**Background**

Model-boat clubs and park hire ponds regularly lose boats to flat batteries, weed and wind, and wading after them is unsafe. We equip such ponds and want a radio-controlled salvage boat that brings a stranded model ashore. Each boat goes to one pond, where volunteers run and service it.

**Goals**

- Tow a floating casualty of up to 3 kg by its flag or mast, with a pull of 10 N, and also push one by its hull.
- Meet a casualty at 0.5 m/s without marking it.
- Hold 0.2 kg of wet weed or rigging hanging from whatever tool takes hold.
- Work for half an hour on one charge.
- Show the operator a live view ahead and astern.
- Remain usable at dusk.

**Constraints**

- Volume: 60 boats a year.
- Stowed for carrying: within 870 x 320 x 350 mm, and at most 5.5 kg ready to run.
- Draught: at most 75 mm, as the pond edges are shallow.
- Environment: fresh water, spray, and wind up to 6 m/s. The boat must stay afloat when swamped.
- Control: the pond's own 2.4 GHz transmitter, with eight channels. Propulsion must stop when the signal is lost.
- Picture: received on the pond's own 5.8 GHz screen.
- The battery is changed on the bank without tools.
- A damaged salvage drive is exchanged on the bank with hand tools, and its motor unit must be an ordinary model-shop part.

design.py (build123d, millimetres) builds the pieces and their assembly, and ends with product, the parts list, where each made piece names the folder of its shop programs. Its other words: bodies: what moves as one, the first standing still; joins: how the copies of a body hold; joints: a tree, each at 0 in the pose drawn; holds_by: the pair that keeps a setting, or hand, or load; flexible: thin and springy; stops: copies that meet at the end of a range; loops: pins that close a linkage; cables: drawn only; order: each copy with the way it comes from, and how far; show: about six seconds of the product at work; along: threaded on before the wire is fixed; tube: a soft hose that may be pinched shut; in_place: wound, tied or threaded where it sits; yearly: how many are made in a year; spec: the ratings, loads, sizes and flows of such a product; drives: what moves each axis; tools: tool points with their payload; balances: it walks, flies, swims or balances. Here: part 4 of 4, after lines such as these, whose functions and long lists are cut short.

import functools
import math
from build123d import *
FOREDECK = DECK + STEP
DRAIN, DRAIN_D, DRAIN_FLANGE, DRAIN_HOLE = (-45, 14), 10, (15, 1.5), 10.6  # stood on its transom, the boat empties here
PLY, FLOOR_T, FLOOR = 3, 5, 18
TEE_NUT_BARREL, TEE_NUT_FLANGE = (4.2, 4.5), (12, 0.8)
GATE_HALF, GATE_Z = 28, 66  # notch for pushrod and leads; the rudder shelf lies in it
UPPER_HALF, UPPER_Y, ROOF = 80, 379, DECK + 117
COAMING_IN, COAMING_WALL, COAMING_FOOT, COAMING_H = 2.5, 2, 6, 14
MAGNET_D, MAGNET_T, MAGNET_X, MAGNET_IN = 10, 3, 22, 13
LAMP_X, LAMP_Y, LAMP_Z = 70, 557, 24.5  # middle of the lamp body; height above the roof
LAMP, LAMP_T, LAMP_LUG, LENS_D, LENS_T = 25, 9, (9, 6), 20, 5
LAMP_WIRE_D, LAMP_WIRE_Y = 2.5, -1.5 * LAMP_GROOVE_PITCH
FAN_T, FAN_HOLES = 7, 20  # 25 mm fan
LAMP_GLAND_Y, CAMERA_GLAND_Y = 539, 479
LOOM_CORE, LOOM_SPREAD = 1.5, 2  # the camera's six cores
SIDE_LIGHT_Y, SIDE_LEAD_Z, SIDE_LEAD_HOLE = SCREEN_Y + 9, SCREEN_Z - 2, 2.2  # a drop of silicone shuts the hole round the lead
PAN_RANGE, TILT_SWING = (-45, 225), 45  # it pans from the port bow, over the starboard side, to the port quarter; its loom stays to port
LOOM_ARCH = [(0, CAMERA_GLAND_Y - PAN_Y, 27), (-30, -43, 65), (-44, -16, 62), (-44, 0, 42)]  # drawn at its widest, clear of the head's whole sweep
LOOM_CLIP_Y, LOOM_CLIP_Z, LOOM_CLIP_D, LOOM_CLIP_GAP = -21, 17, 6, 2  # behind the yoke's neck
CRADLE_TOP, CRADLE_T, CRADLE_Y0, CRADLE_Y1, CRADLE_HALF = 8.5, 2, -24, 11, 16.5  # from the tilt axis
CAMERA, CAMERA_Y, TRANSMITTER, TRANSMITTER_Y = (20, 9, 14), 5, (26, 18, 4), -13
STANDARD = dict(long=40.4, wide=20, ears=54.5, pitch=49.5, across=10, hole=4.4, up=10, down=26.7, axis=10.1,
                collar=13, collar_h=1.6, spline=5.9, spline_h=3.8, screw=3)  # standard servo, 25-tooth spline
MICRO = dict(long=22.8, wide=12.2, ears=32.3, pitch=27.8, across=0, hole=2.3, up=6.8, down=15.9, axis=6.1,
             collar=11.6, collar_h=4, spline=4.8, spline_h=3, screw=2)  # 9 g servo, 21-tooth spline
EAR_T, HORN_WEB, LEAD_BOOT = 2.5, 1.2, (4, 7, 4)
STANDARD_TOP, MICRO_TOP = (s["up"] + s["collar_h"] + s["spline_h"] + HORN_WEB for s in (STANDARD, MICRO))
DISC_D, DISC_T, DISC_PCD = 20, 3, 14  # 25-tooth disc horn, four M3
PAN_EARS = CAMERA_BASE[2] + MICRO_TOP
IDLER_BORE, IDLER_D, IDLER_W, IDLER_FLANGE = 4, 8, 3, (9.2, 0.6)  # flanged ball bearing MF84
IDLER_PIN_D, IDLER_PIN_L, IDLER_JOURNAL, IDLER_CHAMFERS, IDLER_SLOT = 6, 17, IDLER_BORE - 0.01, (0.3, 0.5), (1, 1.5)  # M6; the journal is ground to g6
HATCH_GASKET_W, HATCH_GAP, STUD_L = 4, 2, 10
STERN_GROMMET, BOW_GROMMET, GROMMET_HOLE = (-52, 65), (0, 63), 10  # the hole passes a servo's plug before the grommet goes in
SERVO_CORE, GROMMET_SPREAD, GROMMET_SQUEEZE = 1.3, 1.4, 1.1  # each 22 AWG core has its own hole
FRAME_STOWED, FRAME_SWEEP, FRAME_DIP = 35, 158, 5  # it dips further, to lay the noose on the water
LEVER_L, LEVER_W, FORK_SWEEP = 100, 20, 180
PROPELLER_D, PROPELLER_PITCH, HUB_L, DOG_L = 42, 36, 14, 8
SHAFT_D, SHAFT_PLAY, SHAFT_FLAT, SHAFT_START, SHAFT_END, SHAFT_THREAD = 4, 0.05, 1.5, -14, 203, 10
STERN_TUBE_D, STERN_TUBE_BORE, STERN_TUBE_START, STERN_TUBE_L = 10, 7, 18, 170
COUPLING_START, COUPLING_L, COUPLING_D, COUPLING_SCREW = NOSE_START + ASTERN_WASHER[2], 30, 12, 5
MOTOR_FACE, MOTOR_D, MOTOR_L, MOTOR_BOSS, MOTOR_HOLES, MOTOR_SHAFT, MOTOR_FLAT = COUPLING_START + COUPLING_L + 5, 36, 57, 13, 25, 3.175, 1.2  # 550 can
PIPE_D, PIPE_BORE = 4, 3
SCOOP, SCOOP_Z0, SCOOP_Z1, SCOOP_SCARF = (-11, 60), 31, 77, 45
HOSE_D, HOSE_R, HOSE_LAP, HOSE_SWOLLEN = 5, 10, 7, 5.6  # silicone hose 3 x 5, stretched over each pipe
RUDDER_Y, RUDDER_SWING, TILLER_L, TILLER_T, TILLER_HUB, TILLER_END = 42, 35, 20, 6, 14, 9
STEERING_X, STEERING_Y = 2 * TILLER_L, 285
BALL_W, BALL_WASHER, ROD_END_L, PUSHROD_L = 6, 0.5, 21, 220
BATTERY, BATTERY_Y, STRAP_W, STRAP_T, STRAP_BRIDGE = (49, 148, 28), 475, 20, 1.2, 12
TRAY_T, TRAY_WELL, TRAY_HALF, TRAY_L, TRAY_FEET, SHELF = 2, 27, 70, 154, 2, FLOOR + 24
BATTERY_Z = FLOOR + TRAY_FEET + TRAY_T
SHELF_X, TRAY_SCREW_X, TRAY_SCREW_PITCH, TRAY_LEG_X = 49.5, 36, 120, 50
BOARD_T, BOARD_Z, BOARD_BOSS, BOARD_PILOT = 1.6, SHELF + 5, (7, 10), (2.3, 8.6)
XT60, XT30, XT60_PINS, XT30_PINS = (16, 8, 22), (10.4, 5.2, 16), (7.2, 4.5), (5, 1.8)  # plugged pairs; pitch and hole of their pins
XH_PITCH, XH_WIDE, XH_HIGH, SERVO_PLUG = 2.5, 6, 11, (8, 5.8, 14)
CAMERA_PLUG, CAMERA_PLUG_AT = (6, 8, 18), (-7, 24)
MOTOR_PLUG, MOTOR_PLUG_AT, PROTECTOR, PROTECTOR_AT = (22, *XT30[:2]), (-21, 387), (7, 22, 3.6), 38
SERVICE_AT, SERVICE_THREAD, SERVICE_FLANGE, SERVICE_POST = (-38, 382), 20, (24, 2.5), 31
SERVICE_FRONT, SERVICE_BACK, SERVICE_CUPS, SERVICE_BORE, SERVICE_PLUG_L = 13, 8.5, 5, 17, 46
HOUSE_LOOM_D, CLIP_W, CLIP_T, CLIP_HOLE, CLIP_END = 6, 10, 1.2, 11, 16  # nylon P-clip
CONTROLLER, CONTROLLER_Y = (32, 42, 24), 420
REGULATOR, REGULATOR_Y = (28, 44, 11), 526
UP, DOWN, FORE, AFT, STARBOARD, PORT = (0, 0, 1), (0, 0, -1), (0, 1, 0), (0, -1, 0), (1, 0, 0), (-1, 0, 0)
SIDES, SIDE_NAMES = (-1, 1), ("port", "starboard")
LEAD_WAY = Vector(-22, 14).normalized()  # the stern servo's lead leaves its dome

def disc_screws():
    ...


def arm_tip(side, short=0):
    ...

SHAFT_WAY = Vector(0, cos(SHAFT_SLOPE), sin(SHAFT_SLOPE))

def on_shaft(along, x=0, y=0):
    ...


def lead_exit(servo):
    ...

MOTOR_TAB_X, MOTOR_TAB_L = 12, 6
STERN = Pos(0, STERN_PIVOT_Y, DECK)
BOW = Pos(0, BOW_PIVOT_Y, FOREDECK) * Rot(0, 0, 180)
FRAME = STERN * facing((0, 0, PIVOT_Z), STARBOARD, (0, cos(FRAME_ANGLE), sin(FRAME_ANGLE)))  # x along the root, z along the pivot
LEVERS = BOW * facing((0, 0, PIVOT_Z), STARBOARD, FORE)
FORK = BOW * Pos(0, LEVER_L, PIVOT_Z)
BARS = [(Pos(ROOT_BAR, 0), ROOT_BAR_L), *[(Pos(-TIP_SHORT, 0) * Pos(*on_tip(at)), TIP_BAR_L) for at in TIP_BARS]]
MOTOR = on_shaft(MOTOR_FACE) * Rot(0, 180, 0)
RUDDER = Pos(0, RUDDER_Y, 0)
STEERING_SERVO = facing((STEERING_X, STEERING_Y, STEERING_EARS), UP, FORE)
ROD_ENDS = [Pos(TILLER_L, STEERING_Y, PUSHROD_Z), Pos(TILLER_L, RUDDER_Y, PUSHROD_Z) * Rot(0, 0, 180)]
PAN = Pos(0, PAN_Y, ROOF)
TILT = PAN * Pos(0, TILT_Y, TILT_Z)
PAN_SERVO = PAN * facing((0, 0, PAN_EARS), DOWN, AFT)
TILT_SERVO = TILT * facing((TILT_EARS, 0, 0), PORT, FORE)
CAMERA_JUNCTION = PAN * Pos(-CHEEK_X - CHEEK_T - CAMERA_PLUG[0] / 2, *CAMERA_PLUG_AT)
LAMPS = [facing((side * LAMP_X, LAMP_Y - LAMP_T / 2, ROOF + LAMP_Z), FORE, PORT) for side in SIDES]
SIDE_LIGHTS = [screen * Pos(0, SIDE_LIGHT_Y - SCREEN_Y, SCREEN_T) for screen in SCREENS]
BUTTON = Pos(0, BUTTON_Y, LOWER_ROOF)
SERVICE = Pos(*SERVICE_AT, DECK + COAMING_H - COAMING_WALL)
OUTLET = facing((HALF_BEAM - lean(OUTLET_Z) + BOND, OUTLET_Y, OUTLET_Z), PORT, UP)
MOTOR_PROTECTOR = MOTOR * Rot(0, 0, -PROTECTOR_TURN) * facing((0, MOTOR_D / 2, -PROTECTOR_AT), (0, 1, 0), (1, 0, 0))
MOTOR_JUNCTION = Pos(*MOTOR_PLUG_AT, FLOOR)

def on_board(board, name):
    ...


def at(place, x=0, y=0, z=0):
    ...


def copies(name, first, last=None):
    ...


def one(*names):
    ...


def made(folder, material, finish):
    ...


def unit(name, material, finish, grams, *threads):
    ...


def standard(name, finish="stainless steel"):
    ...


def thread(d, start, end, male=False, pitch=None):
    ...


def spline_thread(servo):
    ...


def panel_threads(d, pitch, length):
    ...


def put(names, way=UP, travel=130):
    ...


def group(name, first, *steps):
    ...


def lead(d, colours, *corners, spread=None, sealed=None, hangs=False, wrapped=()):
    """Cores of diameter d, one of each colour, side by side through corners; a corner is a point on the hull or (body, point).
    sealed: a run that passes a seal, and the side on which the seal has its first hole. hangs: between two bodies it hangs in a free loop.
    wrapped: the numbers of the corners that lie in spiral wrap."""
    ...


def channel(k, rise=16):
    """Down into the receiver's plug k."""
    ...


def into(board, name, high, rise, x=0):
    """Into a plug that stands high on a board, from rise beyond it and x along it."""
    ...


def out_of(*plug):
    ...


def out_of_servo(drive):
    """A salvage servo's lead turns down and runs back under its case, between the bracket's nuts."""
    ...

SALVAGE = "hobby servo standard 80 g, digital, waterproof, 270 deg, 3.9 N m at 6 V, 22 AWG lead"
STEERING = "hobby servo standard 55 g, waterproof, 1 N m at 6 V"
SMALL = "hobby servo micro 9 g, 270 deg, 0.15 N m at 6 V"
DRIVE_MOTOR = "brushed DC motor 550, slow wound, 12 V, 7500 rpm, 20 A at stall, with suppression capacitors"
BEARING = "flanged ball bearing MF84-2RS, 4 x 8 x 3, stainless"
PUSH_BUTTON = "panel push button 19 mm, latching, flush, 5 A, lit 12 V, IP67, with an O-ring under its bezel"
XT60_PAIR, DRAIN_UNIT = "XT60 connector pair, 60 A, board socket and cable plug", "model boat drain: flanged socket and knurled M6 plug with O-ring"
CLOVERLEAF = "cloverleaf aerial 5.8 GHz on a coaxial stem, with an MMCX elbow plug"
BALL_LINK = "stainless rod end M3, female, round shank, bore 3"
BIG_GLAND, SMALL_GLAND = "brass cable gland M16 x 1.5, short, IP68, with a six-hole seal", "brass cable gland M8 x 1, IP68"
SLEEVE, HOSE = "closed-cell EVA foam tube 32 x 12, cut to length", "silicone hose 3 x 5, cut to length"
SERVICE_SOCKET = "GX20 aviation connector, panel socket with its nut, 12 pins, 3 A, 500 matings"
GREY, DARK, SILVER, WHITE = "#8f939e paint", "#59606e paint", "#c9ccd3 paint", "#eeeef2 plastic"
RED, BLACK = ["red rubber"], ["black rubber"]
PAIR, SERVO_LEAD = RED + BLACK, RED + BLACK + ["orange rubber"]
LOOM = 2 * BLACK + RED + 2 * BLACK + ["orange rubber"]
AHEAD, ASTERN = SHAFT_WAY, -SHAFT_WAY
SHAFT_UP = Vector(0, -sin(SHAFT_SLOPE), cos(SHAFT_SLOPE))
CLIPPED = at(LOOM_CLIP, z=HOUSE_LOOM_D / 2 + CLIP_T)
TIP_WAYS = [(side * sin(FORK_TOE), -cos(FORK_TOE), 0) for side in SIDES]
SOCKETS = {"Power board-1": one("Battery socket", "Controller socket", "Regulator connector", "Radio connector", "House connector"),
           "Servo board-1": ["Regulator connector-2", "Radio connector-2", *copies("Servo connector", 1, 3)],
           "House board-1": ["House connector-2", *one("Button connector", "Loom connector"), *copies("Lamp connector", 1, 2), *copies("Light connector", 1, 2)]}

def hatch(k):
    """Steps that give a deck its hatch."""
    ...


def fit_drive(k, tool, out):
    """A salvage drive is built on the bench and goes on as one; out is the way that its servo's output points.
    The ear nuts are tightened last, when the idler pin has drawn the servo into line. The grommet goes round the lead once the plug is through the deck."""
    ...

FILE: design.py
product = {
    "name": "Radio-controlled salvage boat",
    "yearly": 60,
    "pieces": {
        "Hull": made("hull", "ABS", GREY),
        "Main deck": made("main_deck", "ABS", DARK),
        "Foredeck": made("foredeck", "ABS", DARK),
        "Aft inwale": made("aft_inwale", "plywood", "plywood"),
        "Fore inwale": made("fore_inwale", "plywood", "plywood"),
        "Stern bulkhead": made("stern_bulkhead", "plywood", "plywood"),
        "Aft bulkhead": made("aft_bulkhead", "plywood", "plywood"),
        "Step frame": made("step_frame", "plywood", GREY),
        "Fore bulkhead": made("fore_bulkhead", "plywood", "plywood"),
        "Aft bearer": made("aft_bearer", "plywood", "plywood"),
        "Fore bearer": made("fore_bearer", "plywood", "plywood"),
        "Floor": made("floor", "plywood", "plywood"),
        "Rudder shelf": made("rudder_shelf", "plywood", "plywood"),
        "Buoyancy block": made("buoyancy_block", "foam", "white foam"),
        "Side float": made("side_float", "foam", "white foam"),
        "Bow float": made("bow_float", "foam", "white foam"),
        "Ballast": made("ballast", "stainless steel 304", "stainless steel"),
        "Aft coaming": made("aft_coaming", "ASA", "grey plastic"),
        "Fore coaming": made("fore_coaming", "ASA", "grey plastic"),
        "Aft gasket": made("aft_gasket", "foam", "black foam"),
        "Fore gasket": made("fore_gasket", "foam", "black foam"),
        "Step gasket": made("step_gasket", "foam", "black foam"),
        "Fork rest": made("fork_rest", "ABS", GREY),
        "Skeg": made("skeg", "PA12", GREY),
        "Stern tube": made("stern_tube", "brass C260", "brass"),
        "Propeller shaft": {**made("propeller_shaft", "stainless steel 303", "stainless steel"), "threads": [thread(4, (0, 0, SHAFT_START), (0, 0, SHAFT_START + SHAFT_THREAD), True)]},
        "Water scoop": made("water_scoop", "brass C260", "brass"),
        "Motor mount": made("motor_mount", "aluminium 5052-H32", "aluminium"),
        "Rudder tube": made("rudder_tube", "brass C360", "brass"),
        "Rudder stock": made("rudder_stock", "stainless steel 303", "stainless steel"),
        "Rudder blade": made("rudder_blade", "PA12", GREY),
        "Tiller": made("tiller", "brass C360", "brass"),
        "Servo tray": made("servo_tray", "ASA", "grey plastic"),
        "Equipment tray": made("equipment_tray", "PA12", "white plastic"),
        "Power board": made("power_board", "FR4", "green plastic"),
        "Servo board": made("servo_board", "FR4", "green plastic"),
        "House board": made("house_board", "FR4", "green plastic"),
        "Hatch frame": made("hatch_frame", "ASA", "grey plastic"),
        "Hatch gasket": made("hatch_gasket", "foam", "black foam"),
        "Drive plate": made("drive_plate", "aluminium 5052-H32", "aluminium"),
        "Drive bracket": made("drive_bracket", "aluminium 5052-H32", "black paint"),
        "Idler pin": {**made("idler_pin", "stainless steel 303", "stainless steel"), "threads": [thread(IDLER_PIN_D, (0, 0, 0), (0, 0, IDLER_W - IDLER_PIN_L), True)]},
        "Stern dome": made("stern_dome", "PA12", SILVER),
        "Bow dome": made("bow_dome", "PA12", SILVER),
        "Driven plate": made("driven_plate", "aluminium 5052-H32", "aluminium"),
        "Idler plate": made("idler_plate", "aluminium 5052-H32", "aluminium"),
        "Root bar": made("root_bar", "aluminium 6061-T6", "aluminium"),
        "Tip bar": made("tip_bar", "aluminium 6061-T6", "aluminium"),
        "Driven lever": made("driven_lever", "aluminium 5052-H32", "aluminium"),
        "Idler lever": made("idler_lever", "aluminium 5052-H32", "aluminium"),
        "Tie bar": made("tie_bar", "aluminium 6061-T6", "aluminium"),
        "Fork tube": made("fork_tube", "aluminium 6061-T4", "aluminium"),
        "Tip plug": made("tip_plug", "ABS", WHITE),
        "Upper house": made("upper_house", "ASA", GREY),
        "Lower house": made("lower_house", "ASA", GREY),
        "Window pane": made("window_pane", "acrylic", "black plastic"),
        "Light screen": made("light_screen", "PA12", GREY),
        "Lamp body": made("lamp_body", "aluminium 6061-T6", "black paint"),
        "Lamp post": made("lamp_post", "stainless steel 303", "stainless steel"),
        "Camera base": made("camera_base", "PA12", "black plastic"),
        "Camera yoke": made("camera_yoke", "PA12", "black plastic"),
        "Camera cradle": made("camera_cradle", "PA12", "black plastic"),
        "Salvage servo case": unit(SALVAGE, "pa6, glass-filled", "black plastic", 79),
        "Salvage servo output": unit(SALVAGE, "stainless steel", "steel", 1.2, spline_thread(STANDARD)),
        "Disc horn": unit("servo disc horn, aluminium, 25 teeth, four M3 on 14", "aluminium", "aluminium", 3, *[thread(3, (x, y, STANDARD_TOP), (x, y, STANDARD_TOP - DISC_T)) for x, y in disc_screws()]),
        "Steering servo case": unit(STEERING, "pa6, glass-filled", "black plastic", 54),
        "Steering servo output": unit(STEERING, "brass", "brass", 1.2, spline_thread(STANDARD)),
        "Steering horn": unit("servo arm, aluminium, 25 teeth, M3 at 20", "aluminium", "aluminium", 2, thread(3, (TILLER_L, 0, STANDARD_TOP), (TILLER_L, 0, STANDARD_TOP - DISC_T))),
        "Micro servo case": unit(SMALL, "pc", "#1c2c8c plastic", 8.3),
        "Micro servo output": unit(SMALL, "pom", "white plastic", 0.3, spline_thread(MICRO)),
        "Micro horn": unit("servo arm, nylon, 21 teeth, 10 long", "pa6", "white plastic", 0.2),
        "Motor can": unit(DRIVE_MOTOR, "steel", "zinc steel", 218, *[thread(3, (side * MOTOR_HOLES / 2, 0, 0), (side * MOTOR_HOLES / 2, 0, -4)) for side in SIDES]),
        "Motor shaft": unit(DRIVE_MOTOR, "steel", "steel", 1.3),
        "Coupling": unit("shaft coupling 3.175 to 3.175, brass hubs with an acetal link", "brass", "brass", 17, *[thread(3, (0, COUPLING_D / 2, z), (0, 1.5, z)) for z in (COUPLING_SCREW, COUPLING_L - COUPLING_SCREW)]),
        "Drive dog": unit("propeller drive dog 4 x 8 x 8", "brass", "brass", 2.6, thread(3, (0, 4, 2.5 + DOG_L / 2), (0, 1.5, 2.5 + DOG_L / 2))),
        "Propeller": unit("boat propeller 42 x 36, three blades, for a 4 mm dog drive", "pa6, glass-filled", "black plastic", 3),
        "Flanged bush": unit("sintered bronze bush 4 x 8 x 8 with a flange of 12 x 2", "sintered bronze SINT-A50, oil-soaked", "bronze, brass-coloured", 2.8),
        "Thrust washer": unit("plastic washer M4, 4.3 x 12 x 1, wide, nylon", "pa66", "white plastic", 0.11),
        "Astern washer": unit("large washer ISO 7093 M3, 3.2 x 9 x 0.8, stainless", "stainless steel 304", "stainless steel", 0.35),
        "Cooling coil": unit("water cooling coil for a 540 or 550 motor, aluminium tube 4 x 0.5, four turns", "aluminium", "aluminium", 8.3),
        "Water outlet": unit("model boat water outlet, flanged, shank 5, for hose of 3 bore", "aluminium", "aluminium", 0.4),
        "Supply hose": {**unit(HOSE, "silicone", "#9cc4e4 rubber", 4.4), "tube": HOSE_D},
        "Outlet hose": {**unit(HOSE, "silicone", "#9cc4e4 rubber", 2), "tube": HOSE_D},
        "Hose tie": {**unit("cable tie 2.5 x 100, nylon, 80 N", "pa66", "black plastic", 0.15), "flexible": True},
        "Drain socket": unit(DRAIN_UNIT, "aluminium", "aluminium", 1.1, thread(6, (0, 0, -DRAIN_FLANGE[1]), (0, 0, 3.5))),
        "Drain plug": unit(DRAIN_UNIT, "aluminium", "aluminium", 1.6, thread(6, (0, 0, 0), (0, 0, 5), True)),
        "Fork buffer": unit("rubber cord 7 mm, EPDM, 80 Shore A, cut to length", "rubber EPDM", "black rubber", 0.36),
        "Fork bush": unit("flanged plain bush 4 x 5.5 x 3, flange 9.5, plastic", "filled pa6 with solid lubricant", "dark grey plastic", 0.1),
        "Motor protector": unit("thermal motor protector, current-sensing, self-resetting, 12 V 20 A; opens at 85 C, or after 5 s at 18 A", "steel", "zinc steel", 3),
        "Lip seal": unit("radial lip seal 4 x 8 x 2, NBR, without spring", "rubber NBR", "black rubber", 0.07),
        "Idler outer ring": unit(BEARING, "stainless steel", "stainless steel", 0.45),
        "Idler inner ring": unit(BEARING, "stainless steel", "stainless steel", 0.2),
        "Tee nut": unit("pronged tee nut M3 x 4.5, stainless", "stainless steel 304", "stainless steel", 0.9, thread(3, (0, 0, TEE_NUT_BARREL[1]), (0, 0, -TEE_NUT_FLANGE[1]))),
        "Rod end": unit(BALL_LINK, "stainless steel", "stainless steel", 4.5, thread(3, (0, -ROD_END_L, 0), (0, 10.5 - ROD_END_L, 0))),
        "Rod end ball": unit(BALL_LINK, "stainless steel", "chrome", 1.5),
        "Noose": unit("stainless wire rope 1.2 mm with two crimped flat eyes for M3", "stainless steel 304", "stainless steel", 4),
        "Driven sleeve": unit(SLEEVE, "foam", WHITE, 7),
        "Idler sleeve": unit(SLEEVE, "foam", WHITE, 7),
        "Middle sleeve": unit(SLEEVE, "foam", WHITE, 1.1),
        "Grommet": unit("slit sealing grommet for a 10 mm hole, 3 mm panel, grips three cores of 1.2 to 1.5", "rubber EPDM", "black rubber", 0.9),
        "Roof plug": unit("rubber blanking plug for a 5 mm hole", "rubber EPDM", "black rubber", 0.2),
        "Tilt sleeve": unit("brass spacer 3.2 x 5 x 4", "brass", "brass", 0.4),
        "Battery": unit("lithium-polymer battery pack 3S, 11.1 V, 5000 mAh, with protection board and thermistor", "lithium polymer", "#2a4f9e plastic", 400),
        "Battery strap": unit("hook-and-loop strap 20 mm", "fabric", "black fabric", 4),
        **{name: unit(XT60_PAIR, "pa6", "yellow plastic", 3.5) for name in ("Battery socket", "Battery plug", "Controller socket", "Controller plug")},
        "Regulator connector": unit("XT30 connector pair, 15 A, board socket with its keyed plug", "pa6", "yellow plastic", 2),
        "Motor connector": unit("XT30 connector pair, 15 A, 30 A peak, wire to wire, keyed", "pa6", "yellow plastic", 2),
        "Servo connector": unit("servo connector, 3 ways at 2.54, 4 A, header with its keyed plug", "pa6", "black plastic", 0.8),
        **{name: unit(f"JST XH connector, {ways} ways, 3 A, header with its keyed plug", "pa6", "white plastic", round(ways / 6, 1)) for name, ways in {
            "House connector": 12, "Loom connector": 6, "Radio connector": 5, "Lamp connector": 4, "Button connector": 3, "Light connector": 2}.items()},
        "Camera connector": unit("wire-to-wire connector, 6 ways, 3 A, keyed", "pa6", "red plastic", 1),
        "Service socket": unit(SERVICE_SOCKET, "zinc alloy, nickel plated", "nickel", 19.5, thread(SERVICE_THREAD, (0, 0, 0), (0, 0, SERVICE_FRONT), True, 1)),
        "Service nut": unit(SERVICE_SOCKET, "brass, nickel plated", "nickel", 2.4, thread(SERVICE_THREAD, (0, 0, COAMING_WALL), (0, 0, COAMING_WALL + 2), False, 1)),
        "Service plug": unit("GX20 aviation connector, cable plug with screwed ring and cable clamp, 12 contacts, 3 A", "zinc alloy, nickel plated", "nickel", 42,
                             thread(SERVICE_THREAD, (0, 0, 4.5), (0, 0, SERVICE_FRONT), False, 1)),
        "Loom clip": {**unit("nylon P-clip 6 mm, 10 wide, M4, black", "pa6", "black plastic", 0.65), "flexible": True},
        "Loom wrap": {**unit("spiral cable wrap 6 mm, polyethylene, cut to length", "pe", "black plastic", 0.8), "flexible": True},
        "Speed controller": unit("reversing speed controller for brushed motors, 12 V, 60 A, waterproof, with low-voltage cut-off and failsafe", "aluminium", "red paint", 70),
        "Servo regulator": unit("switching regulator module 12 V to 6 V, 8 A, 15 A peak", "aluminium", "black plastic", 36),
        "Receiver": unit("radio receiver 2.4 GHz, eight channels, 6 V, with failsafe", "abs", "black plastic", 15),
        "Camera": unit("video camera module 20 mm, 12 V 1 W, splash-proof", "abs", "black plastic", 5),
        "Video transmitter": unit("video transmitter module 5.8 GHz, 12 V 2 W, sleeved, with an MMCX socket", "pvc", "white plastic", 6),
        "Aerial stem": unit(CLOVERLEAF, "pvc", "black plastic", 0.8),
        "Aerial": unit(CLOVERLEAF, "copper", "chrome", 1.2),
        "Lamp module": unit("LED spot module 20 mm, 12 V 3 W, with reflector and driver", "aluminium", "chrome", 3),
        "Lamp fan": unit("axial fan 25 x 25 x 7, 12 V 0.5 W", "pbt", "black plastic", 5),
        "Port light": standard("LED 5", "red plastic"),
        "Starboard light": standard("LED 5", "green plastic"),
        "Button body": unit(PUSH_BUTTON, "stainless steel 304", "stainless steel", 21.6, panel_threads(19, 1, 16)[0]),
        "Button cap": unit(PUSH_BUTTON, "stainless steel 304", "stainless steel", 3.6),
        "Button nut": unit(PUSH_BUTTON, "nickel brass", "nickel", 4.2, panel_threads(19, 1, 16)[1]),
        "Camera gland": unit(BIG_GLAND, "brass", "nickel", 22, panel_threads(16, 1.5, 6)[0]),
        "Camera gland nut": unit(BIG_GLAND, "brass", "nickel", 2.7, panel_threads(16, 1.5, 6)[1]),
        "Lamp gland": unit(SMALL_GLAND, "brass", "nickel", 7, panel_threads(8, 1, 6)[0]),
        "Lamp gland nut": unit(SMALL_GLAND, "brass", "nickel", 1.3, panel_threads(8, 1, 6)[1]),
        "Coaming magnet": standard(f"MAGNET {MAGNET_D}x{MAGNET_T}", "nickel"),
        "House magnet": standard(f"MAGNET {MAGNET_D}x{MAGNET_T}", "nickel"),
        "Stock seal": standard("ORING 4x1.5", "black rubber"),
        **{name: standard("INSERT M3x4", "brass") for name in ("Hatch insert", "Dome insert", "Tilt insert")},
        # Machine screws without a locknut go in with medium thread locker, except those of hatches and domes; it is not drawn
        **{name: standard(size) for size, names in {
            "ISO4762 M2x10": ["Fan screw"], "ISO4762 M3x6": ["Motor screw", "Disc screw", "Spline screw"], "ISO4762 M3x8": ["Hatch screw", "Dome screw", "Mount screw", "Tray screw"],
            "ISO4762 M3x10": ["Ball screw"], "ISO4762 M3x16": ["Lamp screw"], "ISO4762 M4x12": ["Ear screw", "Bar screw"], "ISO7380 M3x8": ["Noose screw", "Tilt screw"],
            "ISO7045 M2x6": ["Micro horn screw"], "TAPPING 2.2x8": ["Micro ear screw"], "TAPPING 2.9x9.5": ["Board screw", "Base screw"], "TAPPING 3.5x9.5": ["Steering servo screw", "Clip screw"],
            "ISO4026 M3x3": ["Dog screw"], "ISO4026 M3x4": ["Coupling screw"], "ISO4026 M3x5": ["Tiller screw"],
            "ISO10511 M3": ["Bracket nut", "Noose nut"], "ISO10511 M4": ["Ear nut", "Propeller nut"], "ISO4032 M3": ["Pushrod nut"], "ISO4035 M6": ["Idler nut"],
            "CLINCH M6": ["Clinch nut"], f"STUD M3x{STUD_L}": ["Clinch stud"], "ISO7089 M3": ["Ball washer"], f"ROD M3x{PUSHROD_L}": ["Pushrod"]}.items() for name in names},
    },
    "bodies": {
        "hull": ["Hull-1"],
        "frame": [*one("Driven plate", "Idler plate", "Root bar", "Noose", "Salvage servo output", "Disc horn", "Spline screw", "Idler outer ring"),
                  *copies("Tip bar", 1, 2), *copies("Bar screw", 1, 6), *copies("Disc screw", 1, 4), *copies("Noose screw", 1, 2), *copies("Noose nut", 1, 2)],
        "fork": [*one("Driven lever", "Idler lever", "Tie bar", "Fork tube", "Driven sleeve", "Idler sleeve", "Middle sleeve"), *copies("Tip plug", 1, 2), *copies("Bar screw", 7, 8),
                 "Salvage servo output-2", "Disc horn-2", "Spline screw-2", "Fork bush-1", *copies("Disc screw", 5, 8)],
        "yoke": [*one("Camera yoke", "Micro servo case", "Camera connector"), *copies("Micro ear screw", 1, 2), "Micro servo output-2", "Micro horn-2", "Micro horn screw-2"],
        "cradle": [*one("Camera cradle", "Tilt insert", "Tilt sleeve", "Tilt screw", "Camera", "Video transmitter", "Aerial stem", "Aerial"), "Micro servo case-2", *copies("Micro ear screw", 3, 4)],
        "steering horn": [*one("Steering servo output", "Steering horn", "Ball washer", "Rod end ball", "Ball screw"), "Spline screw-3"],
        "pushrod": ["Pushrod-1", *copies("Rod end", 1, 2), *copies("Pushrod nut", 1, 2)],
        "rudder": [*one("Rudder stock", "Rudder blade", "Tiller", "Tiller screw"), "Ball washer-2", "Rod end ball-2", "Ball screw-2"],
        "propeller": [*one("Propeller shaft", "Motor shaft", "Coupling", "Drive dog", "Dog screw", "Propeller", "Propeller nut", "Thrust washer", "Astern washer"), *copies("Coupling screw", 1, 2)],
        "button": ["Button cap-1"],
    },
    "joins": [
        # Filled epoxy in the hull, the deck seam and the fork, solvent cement between ABS and ASA; the gaskets are self-adhesive.
        # Electronics, camera and loose connectors sit on foam tape and peel off; protector and coil are bedded in heat-conducting epoxy; the tee nuts hold by their prongs too
        *[[a, b, "glue"] for b, others in {
            "Hull-1": one("Main deck", "Foredeck", "Aft inwale", "Fore inwale", "Stern bulkhead", "Aft bulkhead", "Step frame", "Fore bulkhead", "Aft bearer", "Fore bearer",
                          "Skeg", "Rudder tube", "Drain socket", "Water scoop", "Water outlet"),
            "Aft inwale-1": [*one("Main deck", "Stern bulkhead", "Aft bulkhead", "Step frame"), *copies("Side float", 1, 2)],
            "Fore inwale-1": one("Foredeck", "Step frame", "Fore bulkhead"),
            "Floor-1": [*one("Aft bearer", "Fore bearer", "Step frame", "Aft bulkhead", "Ballast", "Motor connector"), *copies("Tee nut", 1, 6)],
            "Rudder shelf-1": one("Stern bulkhead", "Rudder tube", "Water scoop"),
            "Stern tube-1": one("Skeg", "Aft bulkhead"),
            "Motor can-1": one("Motor protector", "Cooling coil"),
            "Aft bulkhead-1": ["Servo tray-1", *copies("Buoyancy block", 1, 3), *copies("Side float", 1, 2)],
            "Fore bulkhead-1": ["Buoyancy block-4", *copies("Bow float", 1, 2)],
            "Main deck-1": one("Stern bulkhead", "Aft bulkhead", "Step frame", "Aft coaming", "Aft gasket", "Hatch frame", "Hatch gasket"),
            "Foredeck-1": [*one("Step frame", "Fore bulkhead", "Fore coaming", "Fore gasket"), "Hatch frame-2", "Hatch gasket-2", *copies("Fork rest", 1, 2)],
            "Aft coaming-1": [*one("Fore coaming", "Step frame", "Foredeck"), *copies("Coaming magnet", 1, 2), *copies("Step gasket", 1, 2)],
            "Fore coaming-1": copies("Coaming magnet", 3, 4),
            "Equipment tray-1": one("Speed controller", "Servo regulator", "Receiver"),
            "Rudder stock-1": ["Rudder blade-1"],
            "Upper house-1": ["Lower house-1", *copies("Window pane", 1, 3), *copies("House magnet", 3, 4), *copies("Light screen", 1, 2)],
            "Lower house-1": [*copies("Window pane", 4, 5), *copies("House magnet", 1, 2)],
            "Light screen-1": ["Port light-1"],
            "Light screen-2": ["Starboard light-1"],
            "Lamp body-1": ["Lamp module-1"],
            "Lamp body-2": ["Lamp module-2"],
            "Camera cradle-1": one("Camera", "Video transmitter", "Aerial stem"),
            "Camera yoke-1": ["Camera connector-1"],
            "Driven sleeve-1": ["Tip plug-1"],
            "Idler sleeve-1": ["Tip plug-2"],
            "Fork tube-1": one("Driven sleeve", "Idler sleeve", "Middle sleeve")}.items() for a in others],
        ["Fork tube-1", "Driven lever-1", "weld"], ["Fork tube-1", "Idler lever-1", "weld"],  # TIG
        *[[name, "Stern tube-1", "press"] for name in [*copies("Flanged bush", 1, 2), "Lip seal-1"]],
        *[join for k, (pipe, tube) in enumerate(zip(one("Water scoop", "Cooling coil", "Cooling coil", "Water outlet"), one("Supply hose", "Supply hose", "Outlet hose", "Outlet hose")), 1)
          for join in ([tube, pipe, "press"], [f"Hose tie-{k}", tube, "clamp"])],
        ["Aerial stem-1", "Video transmitter-1", "press"],  # the coaxial plug in its socket
        ["Idler outer ring-1", "Idler plate-1", "press"], ["Fork bush-1", "Idler lever-1", "press"],
        *[[name, "Bow dome-1", "press"] for name in copies("Fork buffer", 1, 2)],
        ["Roof plug-1", "Upper house-1", "press"],
        # Clinch nuts and studs are squeezed in until the sheet flows into their undercuts, the studs with a drop of sealant; knurled inserts are melted in
        ["Clinch nut-1", "Drive bracket-1", "press"], ["Clinch nut-2", "Drive bracket-2", "press"],
        *[[name, f"Drive plate-{k}", "press"] for k in (1, 2) for name in copies("Clinch stud", 4 * k - 3, 4 * k)],
        *[[name, f"Hatch frame-{k}", "press"] for k in (1, 2) for name in copies("Hatch insert", 4 * k - 3, 4 * k) + copies("Dome insert", 2 * k - 1, 2 * k)],
        ["Tilt insert-1", "Camera cradle-1", "press"],
        ["Grommet-1", "Main deck-1", "snap"], ["Grommet-2", "Foredeck-1", "snap"],
        ["Battery strap-1", "Battery-1", "tie"], ["Battery strap-1", "Equipment tray-1", "tie"],  # it shuts by hook and loop
        # Only a connector's header is soldered; its plug, where it is drawn as one with it, pulls off
        *[[a, b, "solder"] for b, others in SOCKETS.items() for a in others],
        *[[f"House magnet-{k}", f"Coaming magnet-{k}", "magnet"] for k in range(1, 5)],
    ],
    "joints": [
        {"name": "frame", "type": "hinge", "on": "hull", "moves": "frame", "at": at(FRAME), "axis": STARBOARD, "range": [-FRAME_SWEEP, FRAME_DIP]},
        {"name": "fork", "type": "hinge", "on": "hull", "moves": "fork", "at": at(LEVERS), "axis": PORT, "range": [0, FORK_SWEEP]},
        {"name": "pan", "type": "hinge", "on": "hull", "moves": "yoke", "at": at(PAN, z=PAN_EARS), "axis": DOWN, "range": list(PAN_RANGE)},
        {"name": "tilt", "type": "hinge", "on": "yoke", "moves": "cradle", "at": at(TILT), "axis": STARBOARD, "range": [-TILT_SWING, TILT_SWING]},
        {"name": "steering", "type": "hinge", "on": "hull", "moves": "steering horn", "at": at(STEERING_SERVO, z=STANDARD_TOP), "axis": UP, "range": [-RUDDER_SWING, RUDDER_SWING]},
        {"name": "pushrod", "type": "hinge", "on": "steering horn", "moves": "pushrod", "at": at(ROD_ENDS[0]), "axis": UP},
        {"name": "rudder", "type": "hinge", "on": "hull", "moves": "rudder", "at": at(RUDDER, z=GATE_Z), "axis": UP},
        {"name": "propeller", "type": "hinge", "on": "hull", "moves": "propeller", "at": at(on_shaft(STERN_TUBE_START)), "axis": list(SHAFT_WAY)},
        {"name": "power button", "type": "slide", "on": "hull", "moves": "button", "at": at(BUTTON), "axis": DOWN, "range": [0, 2.5], "holds_by": ["Button cap-1", "Button body-1"]},
    ],
    "stops": [{"joint": "fork", "at": FORK_SWEEP, "between": pair} for pair in (["Idler lever-1", "Fork buffer-1"], ["Driven lever-1", "Fork buffer-2"])],  # a degree onto them takes 0.4 N m off the servo
    "loops": [{"between": ["pushrod", "rudder"], "at": at(ROD_ENDS[1]), "axis": UP}],

    "drives": [  # the horns sit on splines, which are drawn plain; the coupling's acetal link, drawn as one with its hubs, takes up misalignment
        {"joint": "frame", "by": ["Salvage servo case-1", "Salvage servo output-1"], "rated": 1.3, "peak": 3.9, "speed": 60},  # frame and fork are slowed in the transmitter
        {"joint": "fork", "by": ["Salvage servo case-2", "Salvage servo output-2"], "rated": 1.3, "peak": 3.9, "speed": 60},
        {"joint": "pan", "by": ["Micro servo output-1", "Micro servo case-1"], "rated": 0.05, "peak": 0.15, "speed": 500},
        {"joint": "tilt", "by": ["Micro servo output-2", "Micro servo case-2"], "rated": 0.05, "peak": 0.15, "speed": 500},
        {"joint": "steering", "by": ["Steering servo case-1", "Steering servo output-1"], "rated": 0.33, "peak": 1, "speed": 350},
        {"joint": "propeller", "by": ["Motor can-1", "Motor shaft-1"], "rated": 0.05, "peak": 0.25, "speed": 41000},
    ],
    "tools": [{"on": "Tip bar-2", "at": at(FRAME * BARS[2][0]), "payload_kg": 0.2},
              {"on": "Middle sleeve-1", "at": at(FORK), "payload_kg": 0.2},
              {"on": "Camera-1", "at": at(TILT, 0, CAMERA_Y + CAMERA[1] / 2 + 7, CRADLE_TOP + CAMERA[2] / 2), "payload_kg": 0}],
    "balances": True,  # it swims
    # Rails: the pack gives 11.1 V through the XT60 plug and the power board's 20 A fuse to its two MOSFETs, which the roof button switches; that cuts every drive.
    #   Their gates are held off by 680 ohms, so that 10 kohms of pond water across the button's line gives only 0.7 V; all three boards are varnished.
    #   11.1 V, 20 A peak, XT60: speed controller, and from it, through an XT30 and the protector on its can, the motor. The controller's radio lead has no red core.
    #   11.1 V, 5 A, XT30: servo regulator, which gives 6 V, 8 A (15 A peak) through an XT30 to the servo board.
    #   6 V, servo board, a 4 A plug and a resettable fuse each, which holds the servo's rated load and opens within seconds of a stall; channel 2 is the throttle:
    #     steering servo (channel 1; 0.7 A rated, 2 A at stall; its fuse holds 0.75 A and trips at 1.5), frame and fork servos (3 and 4; 1.6 A and 4.6 A, which the plug bears for those seconds; 1.6 and 3.2).
    #   6 V, servo board, resettable 2 A fuse: receiver, and from it, through the power board's resettable 1.1 A fuse and both looms, pan and tilt servos (5 and 6, 0.8 A each at stall).
    #   11.1 V, 1.5 A fuse, house loom and house board: lamps and their fans (switched from channel 7), side lights, the button's ring, and, filtered, camera and transmitter.
    # Each servo holds its own potentiometer and driver; there are no brakes. The receiver's failsafe stops the motor. The aerial's coaxial stem plugs straight into the transmitter.
    # Leads cross the hull ahead of the battery or astern of it, so that it lifts straight out.
    "cables": sum([
        *[lead(3.2, colour, (x, BATTERY_Y + BATTERY[1] / 2, BATTERY_Z + 20), (x, out, BATTERY_Z + 20), (x, out, 90), *into("power", "battery", XT60[2], 20, pole * XT60_PINS[0] / 2))
          for colour, x, pole, out in ((RED, -8, 1, 566), (BLACK, -14, -1, 574))],
        *[lead(3.2, colour, *out_of("power", "controller", XT60[2], rise, pole * XT60_PINS[0] / 2), (x, 478, BOARD_Z + XT60[2] + rise), (x, 456, SHELF + 12), (x, CONTROLLER_Y + CONTROLLER[1] / 2, SHELF + 12))
          for colour, pole, rise, x in ((RED, 1, 14, -56), (BLACK, -1, 19, -50))],
        *[lead(2.6, colour, (x, CONTROLLER_Y - CONTROLLER[1] / 2, SHELF + 8), (x, MOTOR_PLUG_AT[1] + y, SHELF + 8), (x, MOTOR_PLUG_AT[1] + y, FLOOR + XT30[1] / 2), at(MOTOR_JUNCTION, -MOTOR_PLUG[0] / 2, y, XT30[1] / 2))
          for colour, x, y in ((RED, -50, -2.5), (BLACK, -45, 2.5))],
        lead(2.6, RED, *[at(MOTOR_JUNCTION, x, -2.5, z) for x, z in ((MOTOR_PLUG[0] / 2, XT30[1] / 2), (47, XT30[1] / 2), (47, 26))], *[at(MOTOR_PROTECTOR, 1.8, y, PROTECTOR[2] / 2) for y in (36, PROTECTOR[1] / 2)]),
        lead(2.6, RED, *[at(MOTOR_PROTECTOR, -1.8, y, PROTECTOR[2] / 2) for y in (PROTECTOR[1] / 2, 39)], *[at(MOTOR, -MOTOR_TAB_X, 0, -MOTOR_L - z) for z in (20, MOTOR_TAB_L)]),
        lead(2.6, BLACK, *[at(MOTOR_JUNCTION, x, 2.5, XT30[1] / 2) for x in (MOTOR_PLUG[0] / 2, MOTOR_TAB_X - MOTOR_PLUG_AT[0])], *[at(MOTOR, MOTOR_TAB_X, 0, -MOTOR_L - z) for z in (26, MOTOR_TAB_L)]),
        lead(1.8, PAIR, *out_of("power", "regulator", XT30[2], 8), (-79, 514, 72), (-72, 558, 60), (-40, 558, 30), (30, 558, 30), (SHELF_X, 558, SHELF + 6),
             (SHELF_X, REGULATOR_Y + REGULATOR[1] / 2, SHELF + 6)),
        lead(2.2, PAIR, (SHELF_X, REGULATOR_Y - 12, SHELF + REGULATOR[2]), (SHELF_X, REGULATOR_Y - 12, 76), *into("servo", "regulator", XT30[2], 11)),
        *[lead(1.1, colours, *out_of("servo", "radio", XH_HIGH, 16, x), *channel(k, 12)) for colours, x, k in ((SERVO_LEAD, -3, 0), (["white rubber"], 2.5, 2), (["yellow rubber"], 5, 3))],
        lead(SERVO_CORE, SERVO_LEAD, *[at(STEERING_SERVO * Pos(out, 0, 0), *lead_exit(STANDARD)) for out in (LEAD_BOOT[0], 50)], (STEERING_X, 365, 82), *into("servo", "steering", SERVO_PLUG[2], 22)),
        lead(1.1, SERVO_LEAD[1:], (-37, CONTROLLER_Y - CONTROLLER[1] / 2, SHELF + 16), (-37, 391, SHELF + 16), (44, 391, 66), *channel(1, 8)),
        lead(SERVO_CORE, SERVO_LEAD, *out_of_servo(STERN), at(STERN * Pos(-LEAD_WAY * 26), *STERN_GROMMET, 6), at(STERN, *STERN_GROMMET, 8), at(STERN, *STERN_GROMMET, -14),
             (-20, 104, 86), (-20, 320, 86), (44, 380, 92), *into("servo", "frame", SERVO_PLUG[2], 29), spread=GROMMET_SPREAD, sealed=(5, STARBOARD)),
        lead(SERVO_CORE, SERVO_LEAD, *out_of_servo(BOW), at(BOW, *BOW_GROMMET, 9), at(BOW, *BOW_GROMMET, -10.5), (0, 586, FOREDECK - 10.5), (44, 556, FOREDECK - 14),
             *into("servo", "fork", SERVO_PLUG[2], 29), spread=GROMMET_SPREAD, sealed=(4, PORT)),
        *[lead(1.1, colours, *out_of("power", "radio", XH_HIGH, z - BOARD_Z - XH_HIGH, x), (-66, 440, z), (-45, 388, z), (50, 388, z), *channel(k, z - 62))
          for colours, x, z, k in ((SERVO_LEAD, 0, 74, 4), (["white rubber"], 5, 77, 5), (["yellow rubber"], -5, 71, 6))],
        # The house's loom has a loop of 400 between clip and screw plug, so that the house lies beside the boat, plugged in, while the battery is changed.
        # A sleeve builds it up to the plug's clamp; the XH plugs at both ends stay in
        lead(HOUSE_LOOM_D, BLACK, *out_of("house", "house", XH_HIGH, at(on_board("house", "house"), z=XH_HIGH)[2] - CLIPPED[2]), (CLIPPED[0] - 14, *CLIPPED[1:]), (CLIPPED[0] + 28, *CLIPPED[1:]),
             (50, 550, 150), (SERVICE_AT[0], 550, 150), *[at(SERVICE, z=SERVICE_PLUG_L + z) for z in (25, 0)]),
        lead(5, BLACK, *[at(SERVICE, z=-SERVICE_BACK - SERVICE_CUPS - z) for z in (0, 18)], *into("power", "house", XH_HIGH, 21)),
        lead(1.2, PAIR + ["white rubber"], at(BUTTON, z=-37), at(BUTTON, z=-50), (-12, 400, 135), *into("house", "button", XH_HIGH, 20)),
        *[lead(0.9, PAIR, at(place, z=-4), (side * 64, SIDE_LIGHT_Y, SIDE_LEAD_Z), (side * 54, 500, 180), *into("house", f"{name} light", XH_HIGH, 18)) for side, name, place in zip(SIDES, SIDE_NAMES, SIDE_LIGHTS)],
        # In its gland a lamp's four cores lie in one silicone sleeve
        *[lead(0.8, PAIR, at(place, z=-FAN_T), (side * LAMP_X, LAMP_GLAND_Y + 0.6, ROOF + LAMP_Z), (side * LAMP_X, LAMP_GLAND_Y + 0.6, ROOF - 18), (side * 44, 500, 188),
               *into("house", f"{name} lamp", XH_HIGH, 12, -side * XH_PITCH)) for side, name, place in zip(SIDES, SIDE_NAMES, LAMPS)],
        *[lead(0.7, PAIR, at(place, 0, LAMP_WIRE_Y, LAMP_T - LENS_T), at(place, 0, LAMP_WIRE_Y, 1.2), at(place, side * 15, LAMP_WIRE_Y, 1.2),
               (side * (LAMP_X - 15), LAMP_GLAND_Y - 0.9, ROOF + 18), (side * LAMP_X, LAMP_GLAND_Y - 0.9, ROOF + 18), (side * LAMP_X, LAMP_GLAND_Y - 0.9, ROOF - 15), (side * 40, 500, 192),
               *into("house", f"{name} lamp", XH_HIGH, 8, side * XH_PITCH)) for side, name, place in zip(SIDES, SIDE_NAMES, LAMPS)],
        # The camera's loom arches to port, outside the head's sweep and the view aft, and comes down abreast of the pan axis. From there a low loop hangs to the clip
        # on the yoke's neck, which is as far away at one end of the pan as at the other. The loop's slack is drawn hanging free
        lead(LOOM_CORE, LOOM, *out_of("house", "camera", XH_HIGH, 12), (0, CAMERA_GLAND_Y, ROOF - 37), *[at(PAN, *p) for p in LOOM_ARCH], at(PAN, *LOOM_ARCH[-1][:2], 22),
             *[("yoke", p) for p in (at(PAN, 0, LOOM_CLIP_Y, 12), at(PAN, 0, LOOM_CLIP_Y, CAMERA_PLUG_AT[1] + 13), at(CAMERA_JUNCTION, 0, LOOM_CLIP_Y - CAMERA_PLUG_AT[0], 13),
                                     at(CAMERA_JUNCTION, 0, -CAMERA_PLUG[1] / 2, 13))], spread=LOOM_SPREAD, sealed=(2, STARBOARD), hangs=True, wrapped=range(3, 3 + len(LOOM_ARCH))),
        lead(0.8, SERVO_LEAD, *[("yoke", p) for p in (at(PAN_SERVO, *lead_exit(MICRO)), at(PAN_SERVO * Pos(8.5, 0, 0), *lead_exit(MICRO)), at(CAMERA_JUNCTION, 0, -7.5, 6), at(CAMERA_JUNCTION, 0, -CAMERA_PLUG[1] / 2, 6))]),
        lead(0.8, SERVO_LEAD, ("cradle", at(TILT_SERVO, *lead_exit(MICRO))), ("cradle", at(TILT_SERVO * Pos(9, 0, 0), *lead_exit(MICRO))),
             *[("yoke", p) for p in (at(PAN, -4, 29, 42), at(CAMERA_JUNCTION, 0, 35, 19), at(CAMERA_JUNCTION, 0, 16, 6), at(CAMERA_JUNCTION, 0, CAMERA_PLUG[1] / 2, 6))]),
        lead(0.9, PAIR, *[("cradle", at(TILT, x, y, CRADLE_TOP + z)) for x, y, z in ((-9, TRANSMITTER_Y + 4, TRANSMITTER[2]), (-9, TRANSMITTER_Y + 4, 13), (-20, 0, 10))],
             *[("yoke", p) for p in (at(CAMERA_JUNCTION, -2, 14, 13), at(CAMERA_JUNCTION, 0, CAMERA_PLUG[1] / 2, 13))]),
        lead(0.8, PAIR, *[("cradle", at(TILT, x, CAMERA_Y, CRADLE_TOP + 8)) for x in (-CAMERA[0] / 2, -19)],
             *[("yoke", p) for p in (at(CAMERA_JUNCTION, -1, 22, 24), at(CAMERA_JUNCTION, 0, 14, 10), at(CAMERA_JUNCTION, 0, CAMERA_PLUG[1] / 2, 10))]),
        lead(0.7, BLACK + ["yellow rubber"], *[("cradle", at(TILT, -6, y, CRADLE_TOP + z)) for y, z in ((CAMERA_Y - CAMERA[1] / 2, 11), (TRANSMITTER_Y + 6, 11), (TRANSMITTER_Y + 6, TRANSMITTER[2]))]),
    ], []),
    "order": [
        {"put": ["Hull-1"]},
        put("Skeg-1", DOWN, 70), put(one("Drain socket", "Drain plug"), DOWN, 20), put("Water outlet-1", STARBOARD, 20),
        group("floor", "Floor-1", put(copies("Tee nut", 1, 6), DOWN, 10), put(one("Aft bearer", "Fore bearer", "Ballast"), DOWN, 20)),
        group("skeleton", "Step frame-1", put("@floor"), put("Aft bulkhead-1", AFT, 10), put(one("Aft inwale", "Fore inwale"), UP, 30), put(one("Stern bulkhead", "Fore bulkhead"), DOWN, 20),
              put("Rudder shelf-1", AFT, 20), put([*copies("Buoyancy block", 1, 3), *copies("Side float", 1, 2)], DOWN, 90), put(copies("Bow float", 1, 2), FORE, 200), put("Buoyancy block-4", FORE, 200)),
        put("@skeleton"),  # both tubes go in while its epoxy is wet, and line it up with the skeg
        group("stern tube", "Stern tube-1", put("Flanged bush-1", ASTERN, 20), put("Lip seal-1", AHEAD, 20)),
        put("@stern tube", ASTERN, 280), put("Rudder tube-1"), put("Stock seal-1"),
        put("Flanged bush-2", AHEAD, 20),  # a draw bolt through the tube pulls it home
        group("shaft", "Propeller shaft-1", put("Drive dog-1", ASTERN, 40), put("Dog screw-1", SHAFT_UP, 10), put("Propeller-1", ASTERN, 40), put("Propeller nut-1", ASTERN, 20), put("Thrust washer-1", AHEAD, 200)),
        put("@shaft", ASTERN, 290), put("Astern washer-1", AHEAD, 20), put("Coupling-1", AHEAD, 20),
        put("Water scoop-1"),  # it passes between two blades when the propeller is drawn
        group("motor", one("Motor can", "Motor shaft"), put("Cooling coil-1", ASTERN, 50), put("Motor protector-1", SHAFT_UP, 10), put("Motor mount-1", ASTERN, 30), put(copies("Motor screw", 1, 2), ASTERN, 20)),
        {"put": ["@motor"], "path": [list(AHEAD * 58), [0, 0, 130]]},
        put(copies("Mount screw", 1, 2)), put(copies("Coupling screw", 1, 2), SHAFT_UP, 20), put("Motor connector-1"),
        group("rudder", "Rudder stock-1", put("Rudder blade-1", DOWN, 50)),
        put("@rudder", DOWN, 90), put("Tiller-1"), put("Tiller screw-1", PORT, 12),
        {"put": ["Servo tray-1"], "path": [[0, 6, 0], [0, 0, 130]]},
        {"put": one("Steering servo case", "Steering servo output"), "path": [[-20, 0, 0], [0, 0, 130]]},
        put(copies("Steering servo screw", 1, 4)), put("Steering horn-1"), put("Spline screw-3"),
        group("pushrod", "Pushrod-1", put("Pushrod nut-1", FORE, 20), put("Pushrod nut-2", AFT, 20), put(one("Rod end", "Rod end ball"), FORE, 20), put(["Rod end-2", "Rod end ball-2"], AFT, 20)),
        put(copies("Ball washer", 1, 2)), put("@pushrod"), put(copies("Ball screw", 1, 2)),
        {"put": one("Supply hose", "Outlet hose"), "in_place": "threaded"}, {"put": copies("Hose tie", 1, 4), "in_place": "tied"},
        put("Equipment tray-1"), put(copies("Tray screw", 1, 4)),
        group("power board", "Power board-1", put([*SOCKETS["Power board-1"], *one("Battery plug", "Controller plug")], UP, 30)),
        group("servo board", "Servo board-1", put(SOCKETS["Servo board-1"], UP, 30)),
        put("@power board"), put("@servo board"), put(copies("Board screw", 1, 8)), put(one("Speed controller", "Servo regulator", "Receiver")),
        # Coamings and magnets set with the bare house on them as a gauge, and the hull is painted once the decks are on
        group("main deck", "Main deck-1", *hatch(1), put("Aft coaming-1"), put(copies("Coaming magnet", 1, 2))),
        put("@main deck"),
        group("foredeck", "Foredeck-1", *hatch(2), put("Fore coaming-1"), put(copies("Coaming magnet", 3, 4)), put(copies("Fork rest", 1, 2))),
        put("@foredeck"), put(one("Aft gasket", "Fore gasket")), put(copies("Step gasket", 1, 2)),
        {"put": ["Service socket-1"], "path": [[0, 0, -28], [35, 0, 0], [0, 0, 130]]}, put("Service nut-1"),
        group("frame", "Idler plate-1", put(one("Idler outer ring", "Idler inner ring"), PORT, 10), put(["Root bar-1", *copies("Tip bar", 1, 2)], STARBOARD, 130), put(copies("Bar screw", 4, 6), PORT, 20),
              put("Driven plate-1", STARBOARD, 60), put(copies("Bar screw", 1, 3), STARBOARD, 20), put("Noose-1", UP, 40),
              put("Noose screw-1", PORT, 12), put("Noose screw-2", STARBOARD, 12), put("Noose nut-1", STARBOARD, 10), put("Noose nut-2", PORT, 10)),
        *fit_drive(1, "@frame", STARBOARD),
        put("Stern dome-1"), put(copies("Dome screw", 1, 2)),
        group("levers", "Tie bar-1", put("Driven lever-1", PORT, 10), put("Idler lever-1", STARBOARD, 10), put("Bar screw-7", PORT, 20), put("Bar screw-8", STARBOARD, 20)),
        group("fork", "Fork tube-1", put("@levers", FORE, 30), put("Fork bush-1", STARBOARD, 10),
              *[{"put": [name], "along": "Fork tube-1"} for name in one("Driven sleeve", "Idler sleeve")], put("Middle sleeve-1", UP, 30),
              put("Tip plug-1", TIP_WAYS[0], 30), put("Tip plug-2", TIP_WAYS[1], 30)),
        *fit_drive(2, "@fork", PORT),
        put("Bow dome-1"), put(copies("Dome screw", 3, 4)), put(copies("Fork buffer", 1, 2)),
        put("Battery-1"), {"put": ["Battery strap-1"], "in_place": "threaded"},  # the strap goes under the tray's bridge first, and is shut over the battery
        *[group(f"lamp {k}", f"Lamp body-{k}", put(f"Lamp module-{k}", FORE, 20), put(f"Lamp fan-{k}", AFT, 20), put(copies("Fan screw", 4 * k - 3, 4 * k), AFT, 20)) for k in (1, 2)],
        group("transmitter", "Video transmitter-1", put(one("Aerial stem", "Aerial"), FORE, 10)),
        group("cradle", "Camera cradle-1", put("Tilt insert-1", STARBOARD, 10), put(["Micro servo case-2", "Micro servo output-2"], DOWN, 30), put(copies("Micro ear screw", 3, 4), PORT, 20), put("Micro horn-2", PORT, 20),
              put("Camera-1", UP, 30), put("@transmitter", UP, 30)),
        group("camera head", "Camera yoke-1", put(one("Micro servo case", "Micro servo output"), UP, 70), put(copies("Micro ear screw", 1, 2), UP, 60), put("Micro horn-1", DOWN, 20),
              put("@cradle", UP, 40), put("Micro horn screw-2", PORT, 20), put("Tilt sleeve-1", STARBOARD, 10), put("Tilt screw-1", STARBOARD, 20), put("Camera connector-1", PORT, 20)),
        group("house board", "House board-1", put(SOCKETS["House board-1"], DOWN, 30)),
        group("deckhouse", "Upper house-1", put("Lower house-1", AFT, 20),
              put(["Window pane-1", "Window pane-4"], STARBOARD, 10), put(["Window pane-2", "Window pane-5"], PORT, 10), {"put": ["Window pane-3"], "path": [[0, -30, 0], [0, 0, -100]]}, put(copies("House magnet", 1, 4), DOWN, 40),
              put(one("Button body", "Button cap"), UP, 50), put("Button nut-1", DOWN, 80),
              put("Light screen-1", PORT, 20), put("Light screen-2", STARBOARD, 20), put(one("Port light", "Starboard light"), UP, 30),
              put(["Camera gland-1", *copies("Lamp gland", 1, 2)], UP, 30), put(["Camera gland nut-1", *copies("Lamp gland nut", 1, 2)], DOWN, 10),
              put(copies("Lamp post", 1, 2), UP, 20), put("@lamp 1", UP, 20), put("@lamp 2", UP, 20), put(copies("Lamp screw", 1, 2), DOWN, 120),
              put("Camera base-1", UP, 20), put(copies("Base screw", 1, 4), UP, 20), put("@camera head", UP, 30), put("Micro horn screw-1", DOWN, 120),
              put("Roof plug-1", DOWN, 120), put("@house board", DOWN, 120), put(copies("Board screw", 9, 12), DOWN, 120),
              put("Loom clip-1", DOWN, 80), put("Clip screw-1", DOWN, 80)),
        put("Service plug-1"), put("@deckhouse", UP, 200), {"put": ["Loom wrap-1"], "in_place": "wound"},
    ],
    "show": [
        {"move": {"propeller": 1080, "steering": 30, "pan": 40, "tilt": 20, "frame": -FRAME_SWEEP}, "seconds": 1.4},
        {"light": True, "seconds": 0.2},
        {"move": {"propeller": 2160, "steering": -30, "pan": -30, "tilt": -30, "fork": FORK_SWEEP}, "seconds": 1.5},
        {"move": {"propeller": 1440, "steering": 20, "pan": 200, "tilt": -10, "fork": 0}, "seconds": 1.5},
        {"move": {"propeller": 720, "steering": 0, "pan": 180, "tilt": -20, "frame": FRAME_DIP}, "seconds": 1.3},
        {"move": {"propeller": 1440, "pan": 0, "tilt": 0, "frame": 0}, "seconds": 0.7},
    ],
    "spec": {
        "grams": 4200,
        "volts": 11.1, "watts": 70, "run_hours": 0.5,
        "loads": [{"on": "Tip bar-2", "newtons": 10, "way": AFT, "at": at(FRAME * BARS[2][0])},  # towing a 3 kg boat
                  {"on": "Tip plug-1", "newtons": 10, "way": FORE, "at": at(FORK * arm_tip(1))},  # the propeller's whole thrust on one tip
                  {"joint": "fork", "newton_metres": 1.3},  # that thrust with the fork swung out, and its weight, against the stops
                  {"on": "Battery socket-1", "newtons": 40, "way": UP, "at": at(on_board("power", "battery"))},  # an XT60 pulled
                  {"on": "Controller socket-1", "newtons": 40, "way": DOWN, "at": at(on_board("power", "controller"))}],  # and pushed
        "flows": [{"of": "water", "bar": 0.04, "in": [*SCOOP, SCOOP_Z0 + PIPE_D], "out": at(OUTLET), "bore": 2.5}],
    },
}
